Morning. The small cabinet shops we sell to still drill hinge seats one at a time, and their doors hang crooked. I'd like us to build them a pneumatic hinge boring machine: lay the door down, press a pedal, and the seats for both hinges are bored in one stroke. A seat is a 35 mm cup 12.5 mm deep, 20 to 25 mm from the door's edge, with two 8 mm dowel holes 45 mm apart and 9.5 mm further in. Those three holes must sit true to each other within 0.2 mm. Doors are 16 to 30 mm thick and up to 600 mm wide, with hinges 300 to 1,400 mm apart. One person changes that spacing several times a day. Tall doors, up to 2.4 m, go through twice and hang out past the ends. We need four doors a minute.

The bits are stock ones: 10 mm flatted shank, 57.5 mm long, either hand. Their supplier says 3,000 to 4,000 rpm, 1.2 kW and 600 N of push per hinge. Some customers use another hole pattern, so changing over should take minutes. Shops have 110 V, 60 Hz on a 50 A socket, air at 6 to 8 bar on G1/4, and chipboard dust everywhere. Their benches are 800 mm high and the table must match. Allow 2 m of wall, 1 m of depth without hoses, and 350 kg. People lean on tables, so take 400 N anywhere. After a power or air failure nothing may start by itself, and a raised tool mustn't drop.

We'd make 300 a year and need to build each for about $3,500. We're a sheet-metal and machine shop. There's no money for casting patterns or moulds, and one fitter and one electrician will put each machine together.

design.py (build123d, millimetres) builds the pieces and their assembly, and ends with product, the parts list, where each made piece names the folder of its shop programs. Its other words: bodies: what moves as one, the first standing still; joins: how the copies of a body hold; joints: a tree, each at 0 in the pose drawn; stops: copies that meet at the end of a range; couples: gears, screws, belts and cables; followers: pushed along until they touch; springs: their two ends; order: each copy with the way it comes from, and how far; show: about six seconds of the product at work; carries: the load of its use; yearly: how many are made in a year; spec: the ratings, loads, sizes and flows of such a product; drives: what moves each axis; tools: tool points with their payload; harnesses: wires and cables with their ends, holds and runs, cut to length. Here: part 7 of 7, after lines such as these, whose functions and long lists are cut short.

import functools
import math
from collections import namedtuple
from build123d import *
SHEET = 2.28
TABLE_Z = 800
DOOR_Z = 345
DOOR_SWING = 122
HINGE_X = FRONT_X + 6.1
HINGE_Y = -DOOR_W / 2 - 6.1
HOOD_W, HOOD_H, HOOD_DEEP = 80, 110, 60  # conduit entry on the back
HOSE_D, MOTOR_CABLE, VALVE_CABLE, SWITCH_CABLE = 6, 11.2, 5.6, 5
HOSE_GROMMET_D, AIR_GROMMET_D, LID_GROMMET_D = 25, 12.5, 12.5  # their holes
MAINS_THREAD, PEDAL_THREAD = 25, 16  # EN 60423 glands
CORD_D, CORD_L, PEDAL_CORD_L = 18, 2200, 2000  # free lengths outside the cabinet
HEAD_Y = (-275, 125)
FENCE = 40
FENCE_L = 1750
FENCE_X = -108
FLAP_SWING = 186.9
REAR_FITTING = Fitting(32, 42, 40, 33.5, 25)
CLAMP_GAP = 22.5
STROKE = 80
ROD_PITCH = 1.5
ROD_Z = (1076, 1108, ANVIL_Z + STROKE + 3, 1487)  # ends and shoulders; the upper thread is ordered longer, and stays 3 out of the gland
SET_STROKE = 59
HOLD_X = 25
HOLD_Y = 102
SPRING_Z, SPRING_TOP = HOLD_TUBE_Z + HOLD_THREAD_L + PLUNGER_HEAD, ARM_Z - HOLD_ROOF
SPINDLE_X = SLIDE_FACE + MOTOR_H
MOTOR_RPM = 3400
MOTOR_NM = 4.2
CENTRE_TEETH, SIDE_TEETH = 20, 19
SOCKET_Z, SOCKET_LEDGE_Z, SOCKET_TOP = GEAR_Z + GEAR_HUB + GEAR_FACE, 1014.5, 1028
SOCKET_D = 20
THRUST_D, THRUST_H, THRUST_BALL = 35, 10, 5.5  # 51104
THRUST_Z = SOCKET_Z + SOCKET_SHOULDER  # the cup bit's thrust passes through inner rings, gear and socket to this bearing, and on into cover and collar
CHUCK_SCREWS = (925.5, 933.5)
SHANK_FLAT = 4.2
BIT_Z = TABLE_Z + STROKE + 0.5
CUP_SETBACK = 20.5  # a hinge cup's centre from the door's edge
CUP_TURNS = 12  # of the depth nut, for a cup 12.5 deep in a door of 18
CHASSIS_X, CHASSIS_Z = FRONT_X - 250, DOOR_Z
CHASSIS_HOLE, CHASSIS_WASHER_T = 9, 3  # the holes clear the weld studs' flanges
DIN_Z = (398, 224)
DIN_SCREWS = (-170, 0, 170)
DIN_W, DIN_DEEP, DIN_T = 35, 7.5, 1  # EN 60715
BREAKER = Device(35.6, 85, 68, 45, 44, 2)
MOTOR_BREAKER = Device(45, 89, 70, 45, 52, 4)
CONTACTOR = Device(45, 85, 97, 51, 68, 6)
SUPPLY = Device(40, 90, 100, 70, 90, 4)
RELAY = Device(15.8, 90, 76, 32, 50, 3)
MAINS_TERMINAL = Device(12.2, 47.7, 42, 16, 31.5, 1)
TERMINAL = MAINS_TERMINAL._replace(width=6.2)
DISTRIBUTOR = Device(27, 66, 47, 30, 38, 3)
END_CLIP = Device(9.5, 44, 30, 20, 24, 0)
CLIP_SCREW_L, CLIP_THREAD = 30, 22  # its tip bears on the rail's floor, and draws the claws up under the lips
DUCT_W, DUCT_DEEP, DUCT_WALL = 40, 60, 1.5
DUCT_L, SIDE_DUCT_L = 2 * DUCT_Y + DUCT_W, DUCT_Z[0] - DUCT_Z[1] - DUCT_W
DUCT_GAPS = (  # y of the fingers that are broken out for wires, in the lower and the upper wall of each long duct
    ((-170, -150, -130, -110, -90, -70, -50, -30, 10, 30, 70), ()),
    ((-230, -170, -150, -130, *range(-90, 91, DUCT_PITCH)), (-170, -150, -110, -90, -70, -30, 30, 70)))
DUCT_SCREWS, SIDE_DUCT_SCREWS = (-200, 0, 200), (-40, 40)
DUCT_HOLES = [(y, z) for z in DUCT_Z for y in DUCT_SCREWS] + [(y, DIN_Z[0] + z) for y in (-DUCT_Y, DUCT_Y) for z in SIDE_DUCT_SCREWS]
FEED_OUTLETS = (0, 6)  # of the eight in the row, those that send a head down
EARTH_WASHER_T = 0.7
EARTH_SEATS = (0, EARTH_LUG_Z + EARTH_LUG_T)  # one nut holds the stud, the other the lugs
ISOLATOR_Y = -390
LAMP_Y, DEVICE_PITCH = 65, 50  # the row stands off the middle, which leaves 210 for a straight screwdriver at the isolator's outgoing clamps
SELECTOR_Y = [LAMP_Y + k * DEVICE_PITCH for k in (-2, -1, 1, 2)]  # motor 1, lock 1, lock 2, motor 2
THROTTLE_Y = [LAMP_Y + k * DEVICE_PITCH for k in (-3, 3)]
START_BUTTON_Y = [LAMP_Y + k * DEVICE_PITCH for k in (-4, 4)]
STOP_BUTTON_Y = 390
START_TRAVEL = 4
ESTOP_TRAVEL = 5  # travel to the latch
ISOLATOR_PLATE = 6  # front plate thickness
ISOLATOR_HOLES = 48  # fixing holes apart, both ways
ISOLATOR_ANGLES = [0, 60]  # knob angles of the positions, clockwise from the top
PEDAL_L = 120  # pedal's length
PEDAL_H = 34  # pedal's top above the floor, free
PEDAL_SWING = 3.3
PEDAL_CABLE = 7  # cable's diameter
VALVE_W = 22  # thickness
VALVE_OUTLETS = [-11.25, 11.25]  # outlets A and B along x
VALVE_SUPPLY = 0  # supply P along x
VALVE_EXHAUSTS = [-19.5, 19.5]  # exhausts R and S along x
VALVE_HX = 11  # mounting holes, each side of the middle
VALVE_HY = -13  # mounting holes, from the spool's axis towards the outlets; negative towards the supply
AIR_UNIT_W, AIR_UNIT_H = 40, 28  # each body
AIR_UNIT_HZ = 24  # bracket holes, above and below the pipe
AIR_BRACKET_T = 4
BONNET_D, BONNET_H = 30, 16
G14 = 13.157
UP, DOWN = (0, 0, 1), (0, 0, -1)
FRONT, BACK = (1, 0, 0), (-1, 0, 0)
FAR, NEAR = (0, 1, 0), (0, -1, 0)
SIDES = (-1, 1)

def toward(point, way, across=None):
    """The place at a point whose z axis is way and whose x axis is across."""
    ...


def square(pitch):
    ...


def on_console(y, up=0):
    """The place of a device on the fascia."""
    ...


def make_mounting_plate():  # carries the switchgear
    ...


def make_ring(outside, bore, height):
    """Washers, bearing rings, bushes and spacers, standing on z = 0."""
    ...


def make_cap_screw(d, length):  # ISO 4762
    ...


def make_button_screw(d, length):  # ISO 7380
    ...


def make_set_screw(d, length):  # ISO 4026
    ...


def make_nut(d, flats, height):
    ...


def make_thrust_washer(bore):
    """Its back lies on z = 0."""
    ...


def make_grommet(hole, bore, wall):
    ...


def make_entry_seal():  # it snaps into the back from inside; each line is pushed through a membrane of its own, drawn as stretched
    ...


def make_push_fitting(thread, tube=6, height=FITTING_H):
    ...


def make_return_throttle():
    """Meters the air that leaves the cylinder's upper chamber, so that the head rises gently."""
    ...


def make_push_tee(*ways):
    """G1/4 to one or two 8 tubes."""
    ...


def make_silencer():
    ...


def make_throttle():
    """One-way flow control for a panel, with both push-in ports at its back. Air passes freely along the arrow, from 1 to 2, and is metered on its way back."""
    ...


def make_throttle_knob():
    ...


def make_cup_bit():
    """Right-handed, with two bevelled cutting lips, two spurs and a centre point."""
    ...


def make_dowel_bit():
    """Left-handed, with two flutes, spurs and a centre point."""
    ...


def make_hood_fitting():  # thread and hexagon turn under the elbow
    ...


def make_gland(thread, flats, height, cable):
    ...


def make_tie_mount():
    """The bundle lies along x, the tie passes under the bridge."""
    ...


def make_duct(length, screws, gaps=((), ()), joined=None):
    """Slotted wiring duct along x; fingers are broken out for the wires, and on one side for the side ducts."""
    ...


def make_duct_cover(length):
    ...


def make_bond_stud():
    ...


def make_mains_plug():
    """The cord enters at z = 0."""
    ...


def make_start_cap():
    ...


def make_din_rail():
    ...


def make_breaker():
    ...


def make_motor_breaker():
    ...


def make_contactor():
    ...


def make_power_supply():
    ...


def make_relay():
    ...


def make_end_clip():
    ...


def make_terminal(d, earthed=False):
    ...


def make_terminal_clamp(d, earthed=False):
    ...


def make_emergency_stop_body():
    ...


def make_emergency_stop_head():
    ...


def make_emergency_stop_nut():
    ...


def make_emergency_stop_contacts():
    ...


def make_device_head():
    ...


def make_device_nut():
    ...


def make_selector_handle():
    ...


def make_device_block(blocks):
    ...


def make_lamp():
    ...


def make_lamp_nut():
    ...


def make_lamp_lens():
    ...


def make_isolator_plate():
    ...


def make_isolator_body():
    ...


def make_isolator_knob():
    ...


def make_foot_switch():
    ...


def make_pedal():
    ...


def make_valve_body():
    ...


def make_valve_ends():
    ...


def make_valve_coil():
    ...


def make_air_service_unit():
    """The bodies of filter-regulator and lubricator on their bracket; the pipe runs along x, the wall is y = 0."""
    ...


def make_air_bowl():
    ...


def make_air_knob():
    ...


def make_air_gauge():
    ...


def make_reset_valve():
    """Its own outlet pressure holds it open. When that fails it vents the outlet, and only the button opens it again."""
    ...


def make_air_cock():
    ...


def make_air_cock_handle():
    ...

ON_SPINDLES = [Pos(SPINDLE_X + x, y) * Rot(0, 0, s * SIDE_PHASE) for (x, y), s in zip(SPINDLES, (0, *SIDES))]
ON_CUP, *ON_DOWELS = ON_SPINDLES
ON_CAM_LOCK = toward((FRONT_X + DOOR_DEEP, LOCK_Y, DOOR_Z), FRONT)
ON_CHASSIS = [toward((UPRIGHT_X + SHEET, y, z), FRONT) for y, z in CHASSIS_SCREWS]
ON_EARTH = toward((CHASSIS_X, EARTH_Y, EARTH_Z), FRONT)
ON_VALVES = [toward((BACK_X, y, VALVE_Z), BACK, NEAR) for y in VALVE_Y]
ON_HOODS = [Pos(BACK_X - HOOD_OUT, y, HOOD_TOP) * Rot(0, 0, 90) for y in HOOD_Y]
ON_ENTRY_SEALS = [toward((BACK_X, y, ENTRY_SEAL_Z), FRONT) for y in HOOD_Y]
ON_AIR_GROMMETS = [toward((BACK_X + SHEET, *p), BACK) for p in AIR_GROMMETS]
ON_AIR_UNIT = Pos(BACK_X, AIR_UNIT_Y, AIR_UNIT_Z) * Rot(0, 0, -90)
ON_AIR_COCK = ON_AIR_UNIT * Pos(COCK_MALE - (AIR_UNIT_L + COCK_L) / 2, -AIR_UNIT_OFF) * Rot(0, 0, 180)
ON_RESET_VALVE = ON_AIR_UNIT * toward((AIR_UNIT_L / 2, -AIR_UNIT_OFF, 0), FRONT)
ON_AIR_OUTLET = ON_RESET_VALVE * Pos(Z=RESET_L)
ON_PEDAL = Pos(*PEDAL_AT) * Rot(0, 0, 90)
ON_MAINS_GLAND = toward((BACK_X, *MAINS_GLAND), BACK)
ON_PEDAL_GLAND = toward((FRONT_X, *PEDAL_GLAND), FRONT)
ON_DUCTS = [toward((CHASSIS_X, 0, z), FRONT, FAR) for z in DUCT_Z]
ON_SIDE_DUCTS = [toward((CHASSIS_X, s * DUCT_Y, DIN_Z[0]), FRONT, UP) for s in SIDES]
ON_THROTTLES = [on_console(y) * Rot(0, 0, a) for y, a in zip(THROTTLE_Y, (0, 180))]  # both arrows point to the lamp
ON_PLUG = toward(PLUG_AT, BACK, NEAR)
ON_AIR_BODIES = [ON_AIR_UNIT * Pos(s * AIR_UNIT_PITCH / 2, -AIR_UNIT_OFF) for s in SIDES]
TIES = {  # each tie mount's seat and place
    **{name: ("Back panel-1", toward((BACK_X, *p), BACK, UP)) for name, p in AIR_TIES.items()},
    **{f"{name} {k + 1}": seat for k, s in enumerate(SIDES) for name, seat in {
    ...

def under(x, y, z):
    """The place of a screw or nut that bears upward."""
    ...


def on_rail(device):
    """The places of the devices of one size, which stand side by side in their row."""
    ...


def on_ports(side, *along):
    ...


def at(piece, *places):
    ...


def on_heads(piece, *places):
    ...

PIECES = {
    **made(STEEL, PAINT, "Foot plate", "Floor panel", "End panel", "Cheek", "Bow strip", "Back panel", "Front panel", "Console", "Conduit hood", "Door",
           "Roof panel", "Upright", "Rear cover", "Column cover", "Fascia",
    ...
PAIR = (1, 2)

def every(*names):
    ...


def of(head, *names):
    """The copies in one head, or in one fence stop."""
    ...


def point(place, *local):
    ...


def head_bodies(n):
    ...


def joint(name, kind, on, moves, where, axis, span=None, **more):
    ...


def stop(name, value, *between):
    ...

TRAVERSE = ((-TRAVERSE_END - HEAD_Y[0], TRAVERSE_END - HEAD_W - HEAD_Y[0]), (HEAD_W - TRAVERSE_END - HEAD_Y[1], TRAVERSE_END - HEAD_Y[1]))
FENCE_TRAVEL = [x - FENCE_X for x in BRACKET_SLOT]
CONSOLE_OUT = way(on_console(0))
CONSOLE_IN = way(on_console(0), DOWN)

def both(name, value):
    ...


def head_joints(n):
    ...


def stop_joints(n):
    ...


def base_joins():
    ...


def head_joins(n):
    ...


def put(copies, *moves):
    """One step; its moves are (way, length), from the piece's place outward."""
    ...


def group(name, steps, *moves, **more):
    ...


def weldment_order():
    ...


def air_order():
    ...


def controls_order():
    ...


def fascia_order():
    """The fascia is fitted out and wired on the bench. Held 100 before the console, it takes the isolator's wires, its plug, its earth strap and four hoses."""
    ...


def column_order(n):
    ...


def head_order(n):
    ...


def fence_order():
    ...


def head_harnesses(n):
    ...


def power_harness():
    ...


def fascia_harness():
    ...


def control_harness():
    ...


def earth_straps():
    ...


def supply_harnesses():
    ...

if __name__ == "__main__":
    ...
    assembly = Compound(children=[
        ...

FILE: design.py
        *on_heads(make_thrust_washer(SOCKET_D + 1), ON_CUP * under(0, 0, THRUST_Z + THRUST_H)),  # Thrust housing washer
        *on_heads(make_ring(12, 4.3, 1), ON_CUP * Pos(Z=SOCKET_LEDGE_Z)),  # Socket washer
        *on_heads(make_button_screw(4, 10), ON_CUP * Pos(Z=SOCKET_LEDGE_Z + 1)),  # Socket screw
        *on_heads(make_cup_bit(), ON_CUP * Pos(Z=BIT_Z)),  # Cup bit
        *on_heads(make_dowel_bit(), *[p * Pos(Z=BIT_Z) for p in ON_DOWELS]),  # Dowel bit
        *on_heads(make_set_screw(5, 6), *[p * toward((SHANK_FLAT + 6, 0, z), FRONT) for p in ON_SPINDLES for z in CHUCK_SCREWS]),  # Chuck screw
        Pos(CHASSIS_X, 0, CHASSIS_Z) * make_mounting_plate(),  # Mounting plate-1
        *at(make_bond_stud(), *[p * Pos(Z=-SHEET) for p in ON_CHASSIS]),  # Plate stud
        *at(make_ring(17, 6.4, CHASSIS_WASHER_T), *ON_CHASSIS),  # Plate washer
        *at(make_nut(6, 10, 5.2), *[p * Pos(Z=CHASSIS_WASHER_T) for p in ON_CHASSIS]),  # Plate nut
        ON_EARTH * under(0, 0, -SHEET) * make_button_screw(6, 20),  # Earth stud-1
        *at(make_ring(11, 6.4, EARTH_WASHER_T), *[ON_EARTH * Pos(Z=z) for z in EARTH_SEATS]),  # Earth washer
        *at(make_nut(6, 10, 5.2), *[ON_EARTH * Pos(Z=z + EARTH_WASHER_T) for z in EARTH_SEATS]),  # Earth nut
        *at(make_din_rail(), *[toward((CHASSIS_X, 0, z), FRONT) for z in DIN_Z]),  # DIN rail
        *at(make_button_screw(4, 6), *[toward((CHASSIS_X + DIN_T, y, z), FRONT) for z in DIN_Z for y in DIN_SCREWS]),  # DIN rail screw
        ON_DUCTS[0] * make_duct(DUCT_L, DUCT_SCREWS, DUCT_GAPS[0], joined=-1),  # Upper duct-1
        ON_DUCTS[1] * make_duct(DUCT_L, DUCT_SCREWS, DUCT_GAPS[1], joined=1),  # Lower duct-1
        *at(make_duct(SIDE_DUCT_L, SIDE_DUCT_SCREWS), *ON_SIDE_DUCTS),  # Side duct
        *at(make_duct_cover(DUCT_L), *ON_DUCTS),  # Duct cover
        *at(make_duct_cover(SIDE_DUCT_L - 2), *ON_SIDE_DUCTS),  # Side duct cover
        *at(make_button_screw(4, 6), *[toward((CHASSIS_X + DUCT_WALL, y, z), FRONT) for y, z in DUCT_HOLES]),  # Duct screw
        on_rail(BREAKER)[0] * make_breaker(),  # Main breaker-1
        *at(make_terminal(DISTRIBUTOR), *on_rail(DISTRIBUTOR)),  # Distribution block
        *at(make_terminal_clamp(DISTRIBUTOR), *on_rail(DISTRIBUTOR)),  # Distribution block clamp
        on_rail(BREAKER)[1] * make_breaker(),  # Control breaker-1
        *at(make_motor_breaker(), *on_rail(MOTOR_BREAKER)),  # Motor breaker
        *at(make_contactor(), *on_rail(CONTACTOR)),  # Contactor
        *at(make_relay(), *on_rail(RELAY)),  # Relay
        *at(make_power_supply(), *on_rail(SUPPLY)),  # Power supply
        *at(make_terminal(MAINS_TERMINAL, earthed=True), *on_rail(MAINS_TERMINAL)[:2]),  # Mains earth terminal
        *at(make_terminal_clamp(MAINS_TERMINAL, earthed=True), *on_rail(MAINS_TERMINAL)[:2]),  # Mains earth terminal clamp
        *at(make_terminal(MAINS_TERMINAL), *on_rail(MAINS_TERMINAL)[2:]),  # Mains terminal
        *at(make_terminal_clamp(MAINS_TERMINAL), *on_rail(MAINS_TERMINAL)[2:]),  # Mains terminal clamp
        *at(make_terminal(TERMINAL, earthed=True), on_rail(TERMINAL)[0], on_rail(TERMINAL)[-1]),  # Earth terminal
        *at(make_terminal_clamp(TERMINAL, earthed=True), on_rail(TERMINAL)[0], on_rail(TERMINAL)[-1]),  # Earth terminal clamp
        *at(make_terminal(TERMINAL), *on_rail(TERMINAL)[1:-1]),  # Terminal
        *at(make_terminal_clamp(TERMINAL), *on_rail(TERMINAL)[1:-1]),  # Terminal clamp
        *at(make_end_clip(), *on_rail(END_CLIP)),  # End clip
        *at(make_button_screw(3, CLIP_SCREW_L), *[p * Pos(Z=DIN_T - DIN_DEEP + CLIP_SCREW_L) for p in on_rail(END_CLIP)]),  # End clip screw
        *at(make_valve_body(), *ON_VALVES),  # Valve body
        *at(make_valve_ends(), *ON_VALVES),  # Valve ends
        *at(make_valve_coil(), *ON_VALVES),  # Valve coil
        *at(make_cap_screw(4, 25), *[p * Pos(s * VALVE_HX, VALVE_HY, VALVE_W) for p in ON_VALVES for s in SIDES]),  # Valve screw
        *at(make_push_fitting(G14), *[p for k, p in enumerate(on_ports(1, *VALVE_OUTLETS)) if k not in FEED_OUTLETS]),  # Valve fitting
        *at(make_return_throttle(), *[on_ports(1, *VALVE_OUTLETS)[k] for k in FEED_OUTLETS]),  # Return throttle
        *at(make_push_tee(FRONT, BACK), *on_ports(-1, VALVE_SUPPLY)[1:]),  # Supply tee
        on_ports(-1, VALVE_SUPPLY)[0] * make_push_tee(BACK),  # Supply elbow-1
        *at(make_silencer(), *on_ports(-1, *VALVE_EXHAUSTS)),  # Silencer
        *at(make_tie_mount(), *[place for _, place in TIES.values()]),  # Tie mount
        ON_AIR_UNIT * make_air_service_unit(),  # Air service unit-1
        *at(make_air_bowl(), *[p * Pos(Z=-AIR_UNIT_H / 2) for p in ON_AIR_BODIES]),  # Air bowl
        ON_AIR_BODIES[0] * Pos(Z=AIR_UNIT_H / 2 + BONNET_H) * make_air_knob(),  # Air knob-1
        ON_AIR_BODIES[0] * toward((0, -AIR_UNIT_W / 2, 0), NEAR, (-1, 0, -1)) * make_air_gauge(),  # Air gauge-1
        *at(make_cap_screw(5, 12), *[ON_AIR_UNIT * toward((0, -AIR_BRACKET_T, s * AIR_UNIT_HZ), NEAR) for s in SIDES]),  # Air unit screw
        *at(make_nut(5, 8, 4.7), *[ON_AIR_UNIT * toward((0, SHEET, s * AIR_UNIT_HZ), FAR) for s in SIDES]),  # Air unit nut
        ON_AIR_COCK * make_air_cock(),  # Air cock-1
        ON_AIR_COCK * make_air_cock_handle(),  # Air cock handle-1
        ON_RESET_VALVE * make_reset_valve(),  # Reset valve-1
        ON_AIR_OUTLET * make_push_fitting(G14, 8),  # Air outlet fitting-1
        *at(make_grommet(AIR_GROMMET_D, HOSE_D, SHEET), *ON_AIR_GROMMETS),  # Air grommet
        *at(make_grommet(HOSE_GROMMET_D, 20, SHEET), *[p * under(0, 0, SHEET - HOOD_H) for p in ON_HOODS]),  # Hose grommet
        *at(make_hood_fitting(), *ON_HOODS),  # Hood fitting
        *at(make_nut(REAR_FITTING.thread, 37, 5), *[p * under(0, 0, -SHEET) for p in ON_HOODS]),  # Hood fitting nut
        *at(make_entry_seal(), *ON_ENTRY_SEALS),  # Entry seal
        ON_MAINS_GLAND * make_gland(MAINS_THREAD, 30, 30, CORD_D),  # Mains gland-1
        ON_MAINS_GLAND * under(0, 0, -SHEET) * make_nut(MAINS_THREAD, 32, 5),  # Mains gland nut-1
        ON_PLUG * make_mains_plug(),  # Mains plug-1
        ON_PEDAL_GLAND * make_gland(PEDAL_THREAD, 19, 22, PEDAL_CABLE),  # Pedal gland-1
        ON_PEDAL_GLAND * under(0, 0, -SHEET) * make_nut(PEDAL_THREAD, 22, 5),  # Pedal gland nut-1
        on_console(ISOLATOR_Y) * make_isolator_plate(),  # Isolator plate-1
        on_console(ISOLATOR_Y) * make_isolator_body(),  # Isolator body-1
        on_console(ISOLATOR_Y) * make_isolator_knob(),  # Isolator knob-1
        *at(make_button_screw(4, 12), *[on_console(ISOLATOR_Y) * Pos(x, y, ISOLATOR_PLATE - 2.5) for x, y in square(ISOLATOR_HOLES)]),  # Isolator screw
        on_console(LAMP_Y) * make_lamp(),  # Lamp-1
        on_console(LAMP_Y) * make_lamp_nut(),  # Lamp nut-1
        on_console(LAMP_Y) * make_lamp_lens(),  # Lamp lens-1
        *at(make_device_head(), *map(on_console, SELECTOR_Y)),  # Selector head
        *at(make_device_nut(), *map(on_console, SELECTOR_Y)),  # Selector nut
        *at(make_selector_handle(), *map(on_console, SELECTOR_Y)),  # Selector handle
        *at(make_device_block(2), *map(on_console, SELECTOR_Y)),  # Selector contacts
        *at(make_device_head(), *map(on_console, START_BUTTON_Y)),  # Start button
        *at(make_device_nut(), *map(on_console, START_BUTTON_Y)),  # Start button nut
        *at(make_start_cap(), *map(on_console, START_BUTTON_Y)),  # Start button cap
        *at(make_device_block(1), *map(on_console, START_BUTTON_Y)),  # Start button contacts
        *at(make_throttle(), *ON_THROTTLES),  # Throttle
        *at(make_throttle_knob(), *ON_THROTTLES),  # Throttle knob
        *at(make_nut(12, 18, 6), *ON_THROTTLES),  # Throttle nut
        on_console(STOP_BUTTON_Y) * make_emergency_stop_body(),  # Emergency stop body-1
        on_console(STOP_BUTTON_Y) * make_emergency_stop_head(),  # Emergency stop head-1
        on_console(STOP_BUTTON_Y) * make_emergency_stop_nut(),  # Emergency stop nut-1
        on_console(STOP_BUTTON_Y) * make_emergency_stop_contacts(),  # Emergency stop contacts-1
        ON_PEDAL * make_foot_switch(),  # Foot switch-1
        ON_PEDAL * make_pedal(),  # Pedal-1
    ])

product = {
    "name": "Double-head pneumatic hinge boring machine",
    "yearly": 300,
    "pieces": PIECES,
    "bodies": {
        "frame": ["Floor panel-1"],
        "door": every("Door", "Hinge barrel", "Cam lock barrel", "Cam lock nut") + ["Bond stud-3", "Bond washer-3", "Bond nut-3"],
        "door cam": ["Cam lock plug-1"],
        "fence": every("Fence", "Rule", "Fence nut", "Fence screw"),
        **{f"stop {n}": of(n, "Stop block", "Stop nut", "Stop washer", "Flap spring", "Flap bush", "Flap screw") for n in PAIR},
        **{f"stop knob {n}": of(n, "Stop knob") for n in PAIR},
        **{f"flap {n}": of(n, "Stop flap") for n in PAIR},
        **head_bodies(1),
        **head_bodies(2),
        "isolator knob": ["Isolator knob-1"],
        **{f"selector {k + 1}": [handle] for k, handle in enumerate(every("Selector handle"))},
        **{f"throttle {n}": [f"Throttle knob-{n}"] for n in PAIR},
        **{f"start button {n}": [f"Start button cap-{n}"] for n in PAIR},
        "stop button": ["Emergency stop head-1"],
        "air cock": ["Air cock handle-1"],
        "pedal": ["Pedal-1"],
    },
    "joins": base_joins() + head_joins(1) + head_joins(2),
    "joints": [
        *head_joints(1),
        *head_joints(2),
        joint("fence", "slide", "frame", "fence", (FENCE_X, 0, TABLE_Z), FRONT, FENCE_TRAVEL, holds_by=["Fence-1", "Left fence bracket-1"]),
        *stop_joints(1),
        *stop_joints(2),
        joint("door", "hinge", "frame", "door", (HINGE_X, HINGE_Y, DOOR_Z), DOWN, (0, DOOR_SWING), after={"door lock": 90}, lifts_off=True),
        joint("door lock", "hinge", "door", "door cam", point(ON_CAM_LOCK), FRONT, (0, 90)),
        joint("isolator", "hinge", "frame", "isolator knob", point(on_console(ISOLATOR_Y)), CONSOLE_IN, ISOLATOR_ANGLES),
        *[joint(f"selector {k + 1}", "hinge", "frame", f"selector {k + 1}", point(on_console(y)), CONSOLE_IN, (0, 90)) for k, y in enumerate(SELECTOR_Y)],
        # A throttle's needle screws in and out by some eight turns
        *[joint(f"throttle {n}", "hinge", "frame", f"throttle {n}", point(on_console(y)), CONSOLE_OUT) for n, y in zip(PAIR, THROTTLE_Y)],
        *[joint(f"start {n}", "slide", "frame", f"start button {n}", point(on_console(y)), CONSOLE_IN, (0, START_TRAVEL)) for n, y in zip(PAIR, START_BUTTON_Y)],
        joint("emergency stop", "slide", "frame", "stop button", point(on_console(STOP_BUTTON_Y)), CONSOLE_IN, (0, ESTOP_TRAVEL)),  # a twist releases it
        joint("air cock", "hinge", "frame", "air cock", point(ON_AIR_COCK), DOWN, (0, 90)),
        joint("pedal", "hinge", "frame", "pedal", point(ON_PEDAL, 0, PEDAL_L / 2 - 7, PEDAL_H - 8), FAR, (0, PEDAL_SWING)),
    ],
    "stops": [
        stop("traverse 1", TRAVERSE[0][0], "Rail block-1", "End buffer-1"),
        stop("traverse 1", TRAVERSE[0][1], "Head buffer-1", "Carriage plate-2"),
        stop("traverse 2", TRAVERSE[1][0], "Carriage plate-2", "Head buffer-1"),
        stop("traverse 2", TRAVERSE[1][1], "Rail block-3", "End buffer-3"),
        *[s for n in PAIR for s in (
            stop(f"lock {n}", CLAMP_GAP, f"Lock lining-{n}", "Bed plate-1"),
            stop(f"lock {n}", 0, *of(n, "Lock rod", "Lock cylinder")),
            stop(f"feed {n}", 0, *of(n, "Feed rod", "Feed cylinder")),
            stop(f"feed {n}", STROKE, *of(n, "Stop bumper", "Feed cylinder")),
            stop(f"flap {n}", 0, f"Stop flap-{n}", "Fence-1"),
            stop(f"flap {n}", FLAP_SWING, f"Stop flap-{n}", "Fence-1"),
            stop(f"hold-down {n}", 0, of(n, "Plunger")[0], of(n, "Plunger guide")[0]))],
        *[stop("fence", x, "Fence screw-1", "Left fence bracket-1") for x in FENCE_TRAVEL],
    ],
    "couples": [{"follows": f"dowel {n}{side}", "drive": f"spindle {n}", "ratio": -CENTRE_TEETH / SIDE_TEETH, "between": [gear, f"Centre gear-{n}"]}
                for n in PAIR for side, gear in zip("ab", of(n, "Side gear"))],
    "followers": [
        *[{"joint": f"hold-down {n}", "between": [of(n, "Pad")[0], "Table top-1"], "toward": -1} for n in PAIR],
        *[{"joint": f"switch {n}", "between": of(n, "Switch lever", "Stop disc"), "toward": -1} for n in PAIR],
    ],
    "springs": [{"copy": spring, "from": [f"hold-down {n}", [HOLD_X, y + s * HOLD_Y, SPRING_Z]], "to": [f"head {n}", [HOLD_X, y + s * HOLD_Y, SPRING_TOP]]}
                for n, y in zip(PAIR, HEAD_Y) for s, spring in zip(SIDES, of(n, "Plunger spring"))],
    "drives": [drive for n in PAIR for drive in (
        {"joint": f"spindle {n}", "by": of(n, "Motor", "Motor rotor"), "rated": MOTOR_NM, "peak": 7.5, "speed": 6 * MOTOR_RPM, "brake": False},
        # The cylinders at 6 and 8 bar; a check valve holds the head up without air
        {"joint": f"feed {n}", "by": of(n, "Feed cylinder", "Feed rod"), "rated": 990, "peak": 1320, "speed": 100, "brake": False},
        {"joint": f"lock {n}", "by": of(n, "Lock cylinder", "Lock rod"), "rated": 754, "peak": 1005, "speed": 100, "brake": False})],
    "tools": [
        {"on": "Table top-1", "at": [SPINDLE_X, 0, TABLE_Z], "payload_kg": 40},
        *[{"on": f"Cup spindle-{n}", "at": [SPINDLE_X, y, BIT_Z], "payload_kg": 0.2} for n, y in zip(PAIR, HEAD_Y)],
    ],
    "carries": [{"on": ["Table top-1"], "newtons": 400}],
    # Supplies: mains 110 V 60 Hz, 35 A, by plug and cord; 24 V DC, 2.5 A, from the rail power supply; air at 6 to 8 bar through cock, service unit and reset valve.
    # Motors 1, 2: 17.5 A each; isolator, 40 A main breaker, distribution blocks, motor breaker, contactor, terminals, 3 x 4 cable in the head's loom; capacitor by its lead.
    # Emergency stop: its two contacts in series cut the 24 V to lamp, selectors and pedal; the motors stop, the heads rise and stay locked.
    # Contactors: each is pulled in by its own start button and holds itself, through the lock selector's NC contact, the motor selector, the motor breaker's
    # auxiliary contact, the winding's thermostat and the pressure switch. Once any of these, the emergency stop or the mains has let it drop, only the start button brings it back.
    # Pressure switches: one in the clamping port of each lock cylinder, by a 2 x 0.5 cable in the loom. Under 4 bar there (500 N on the foot) that head's motor and feed drop out.
    # Lock valves: 24 V from their selectors frees the heads, and the same turn stops that head's motor.
    # Feed valves: 24 V while the pedal is held, by its cable and the contactor's second auxiliary contact, so that only a locked and running head comes down.
    # Microswitches: a 2 x 0.5 cable in each loom; just before depth they start timer relay 1 or 2. The head dwells 0.5 s on its stop, then rises until the pedal is let go.
    # Earth: the lower rail's earth terminals join the cord, both motors, the power supply and its 0 V; mounting plate, cabinet, door and fascia each have a stud.
    "harnesses": [*head_harnesses(1), *head_harnesses(2), power_harness(), control_harness(), fascia_harness(), *earth_straps(), *supply_harnesses()],
    "order": [
        *weldment_order(),
        *air_order(),
        *controls_order(),
        put(["Door gasket-1"], (FRONT, 200)),
        *group("door", [
            put(["Door-1"]), put(every("Hinge barrel"), (NEAR, 20)), *[put([copy], (BACK, 30)) for copy in ("Bond stud-3", "Bond washer-3", "Bond nut-3")],
            put(["Cam lock barrel-1"], (FRONT, 30)), put(["Cam lock nut-1"], (BACK, 30))], (UP, 25), (FRONT, 220)),
        put(["Cam lock plug-1"], (BACK, 60), (UP, 230), (NEAR, 200), (BACK, 620)),  # the plug comes in its barrel, and only the cam is screwed on from behind
        put(["Table top-1"], (UP, 20)),
        put(every("Table screw"), (UP, 35)),
        put(["Head rule-1"], (UP, 20)),
        *[step for k in PAIR for step in group(f"rail {k}", [
            put([f"Rail support-{k}", f"Rail shaft-{k}"]), put(every("Rail shaft screw")[k - 1::2], (DOWN, 45))], (UP, 20))],
        put(every("Rail screw"), (UP, 60)),
        *group("column 1", column_order(1), (NEAR, 700)),
        *group("column 2", column_order(2), (FAR, 850)),
        *head_order(1),
        *head_order(2),
        *fascia_order(),
        put(["Rear gasket-1"], (BACK, 100)),
        *[put(every(name), (BACK, 100)) for name in ("Rear cover", "Rear cover screw")],
        *[put(of(n, name), (FAR, 20), (BACK, 320)) for n in PAIR for name in ("Column cover", "Column cover screw")],
        *fence_order(),
        put(every("Foot switch", "Pedal"), (FRONT, 200)),
    ],
    "show": [
        {"move": {"isolator": ISOLATOR_ANGLES[1]}, "seconds": 0.2},
        {"move": {"selector 2": 90, "selector 3": 90}, "seconds": 0.3},
        {"move": {"traverse 1": -150, "traverse 2": 300, "fence": SPINDLE_X - CUP_SETBACK - FENCE_X - FENCE / 2, **both("jam nut", 360 * CUP_TURNS)}, "seconds": 1.4},
        {"move": {"selector 2": 0, "selector 3": 0, **both("lock", CLAMP_GAP), **both("depth", 360 * CUP_TURNS)}, "seconds": 0.6},
        {"move": {"selector 1": 90, "selector 4": 90, **both("start", START_TRAVEL)}, "seconds": 0.3},
        {"move": {**both("spindle", 720), **both("start", 0), "pedal": PEDAL_SWING}, "seconds": 0.6, "steady": True},
        {"move": {**both("spindle", 2880), **both("feed", SET_STROKE + CUP_TURNS * ROD_PITCH)}, "seconds": 1.8, "steady": True},
        {"move": {**both("spindle", 4320), **both("feed", 0), "pedal": 0}, "seconds": 1.2, "steady": True},
        {"move": {"selector 1": 0, "selector 4": 0, **both("flap", 180)}, "seconds": 0.6},
    ],
    "spec": {
        "grams": 240000,
        "size": [None, FENCE_L, ROD_Z[3]],
        "volts": 110,
        "watts": 3000,  # at the two shafts; the mains give 3850 VA
        "mates": [
            *[[f"Slide-{n}", "IEC 80 base"] for n in PAIR],
            ["Motor-1", "IEC 80 B14 motor"],
            ["Motor adapter-1", "IEC 80 B14 input"],
            ["Coupling-1", "keyed hub 19"],
            ["Guide rod-1", "rod LM20"],
            ["Fascia-1", "22 hole", point(on_console(SELECTOR_Y[0])), CONSOLE_OUT],
            ["Air cock-1", "G1/4"],
        ],
        "work": [{"drive": f"feed {n}", "by": "fluid", "out": f"feed {n}", "travel": STROKE, "newtons": 600, "rated": 990} for n in PAIR],
        "loads": [load for n in PAIR for load in (
            {"joint": f"spindle {n}", "newton_metres": MOTOR_NM},
            {"on": f"Cup bit-{n}", "newtons": 600, "way": list(UP)},
            {"in": f"Feed cylinder-{n}", "bar": 8})],
        "flows": [{"of": "air", "bar": 8, "in": point(ON_AIR_COCK, 18, 0, 0), "out": point(ON_AIR_COCK, -18, 0, 0), "open": {"air cock": 0}, "shut": {"air cock": 90}, "bore": 6}],
    },
}
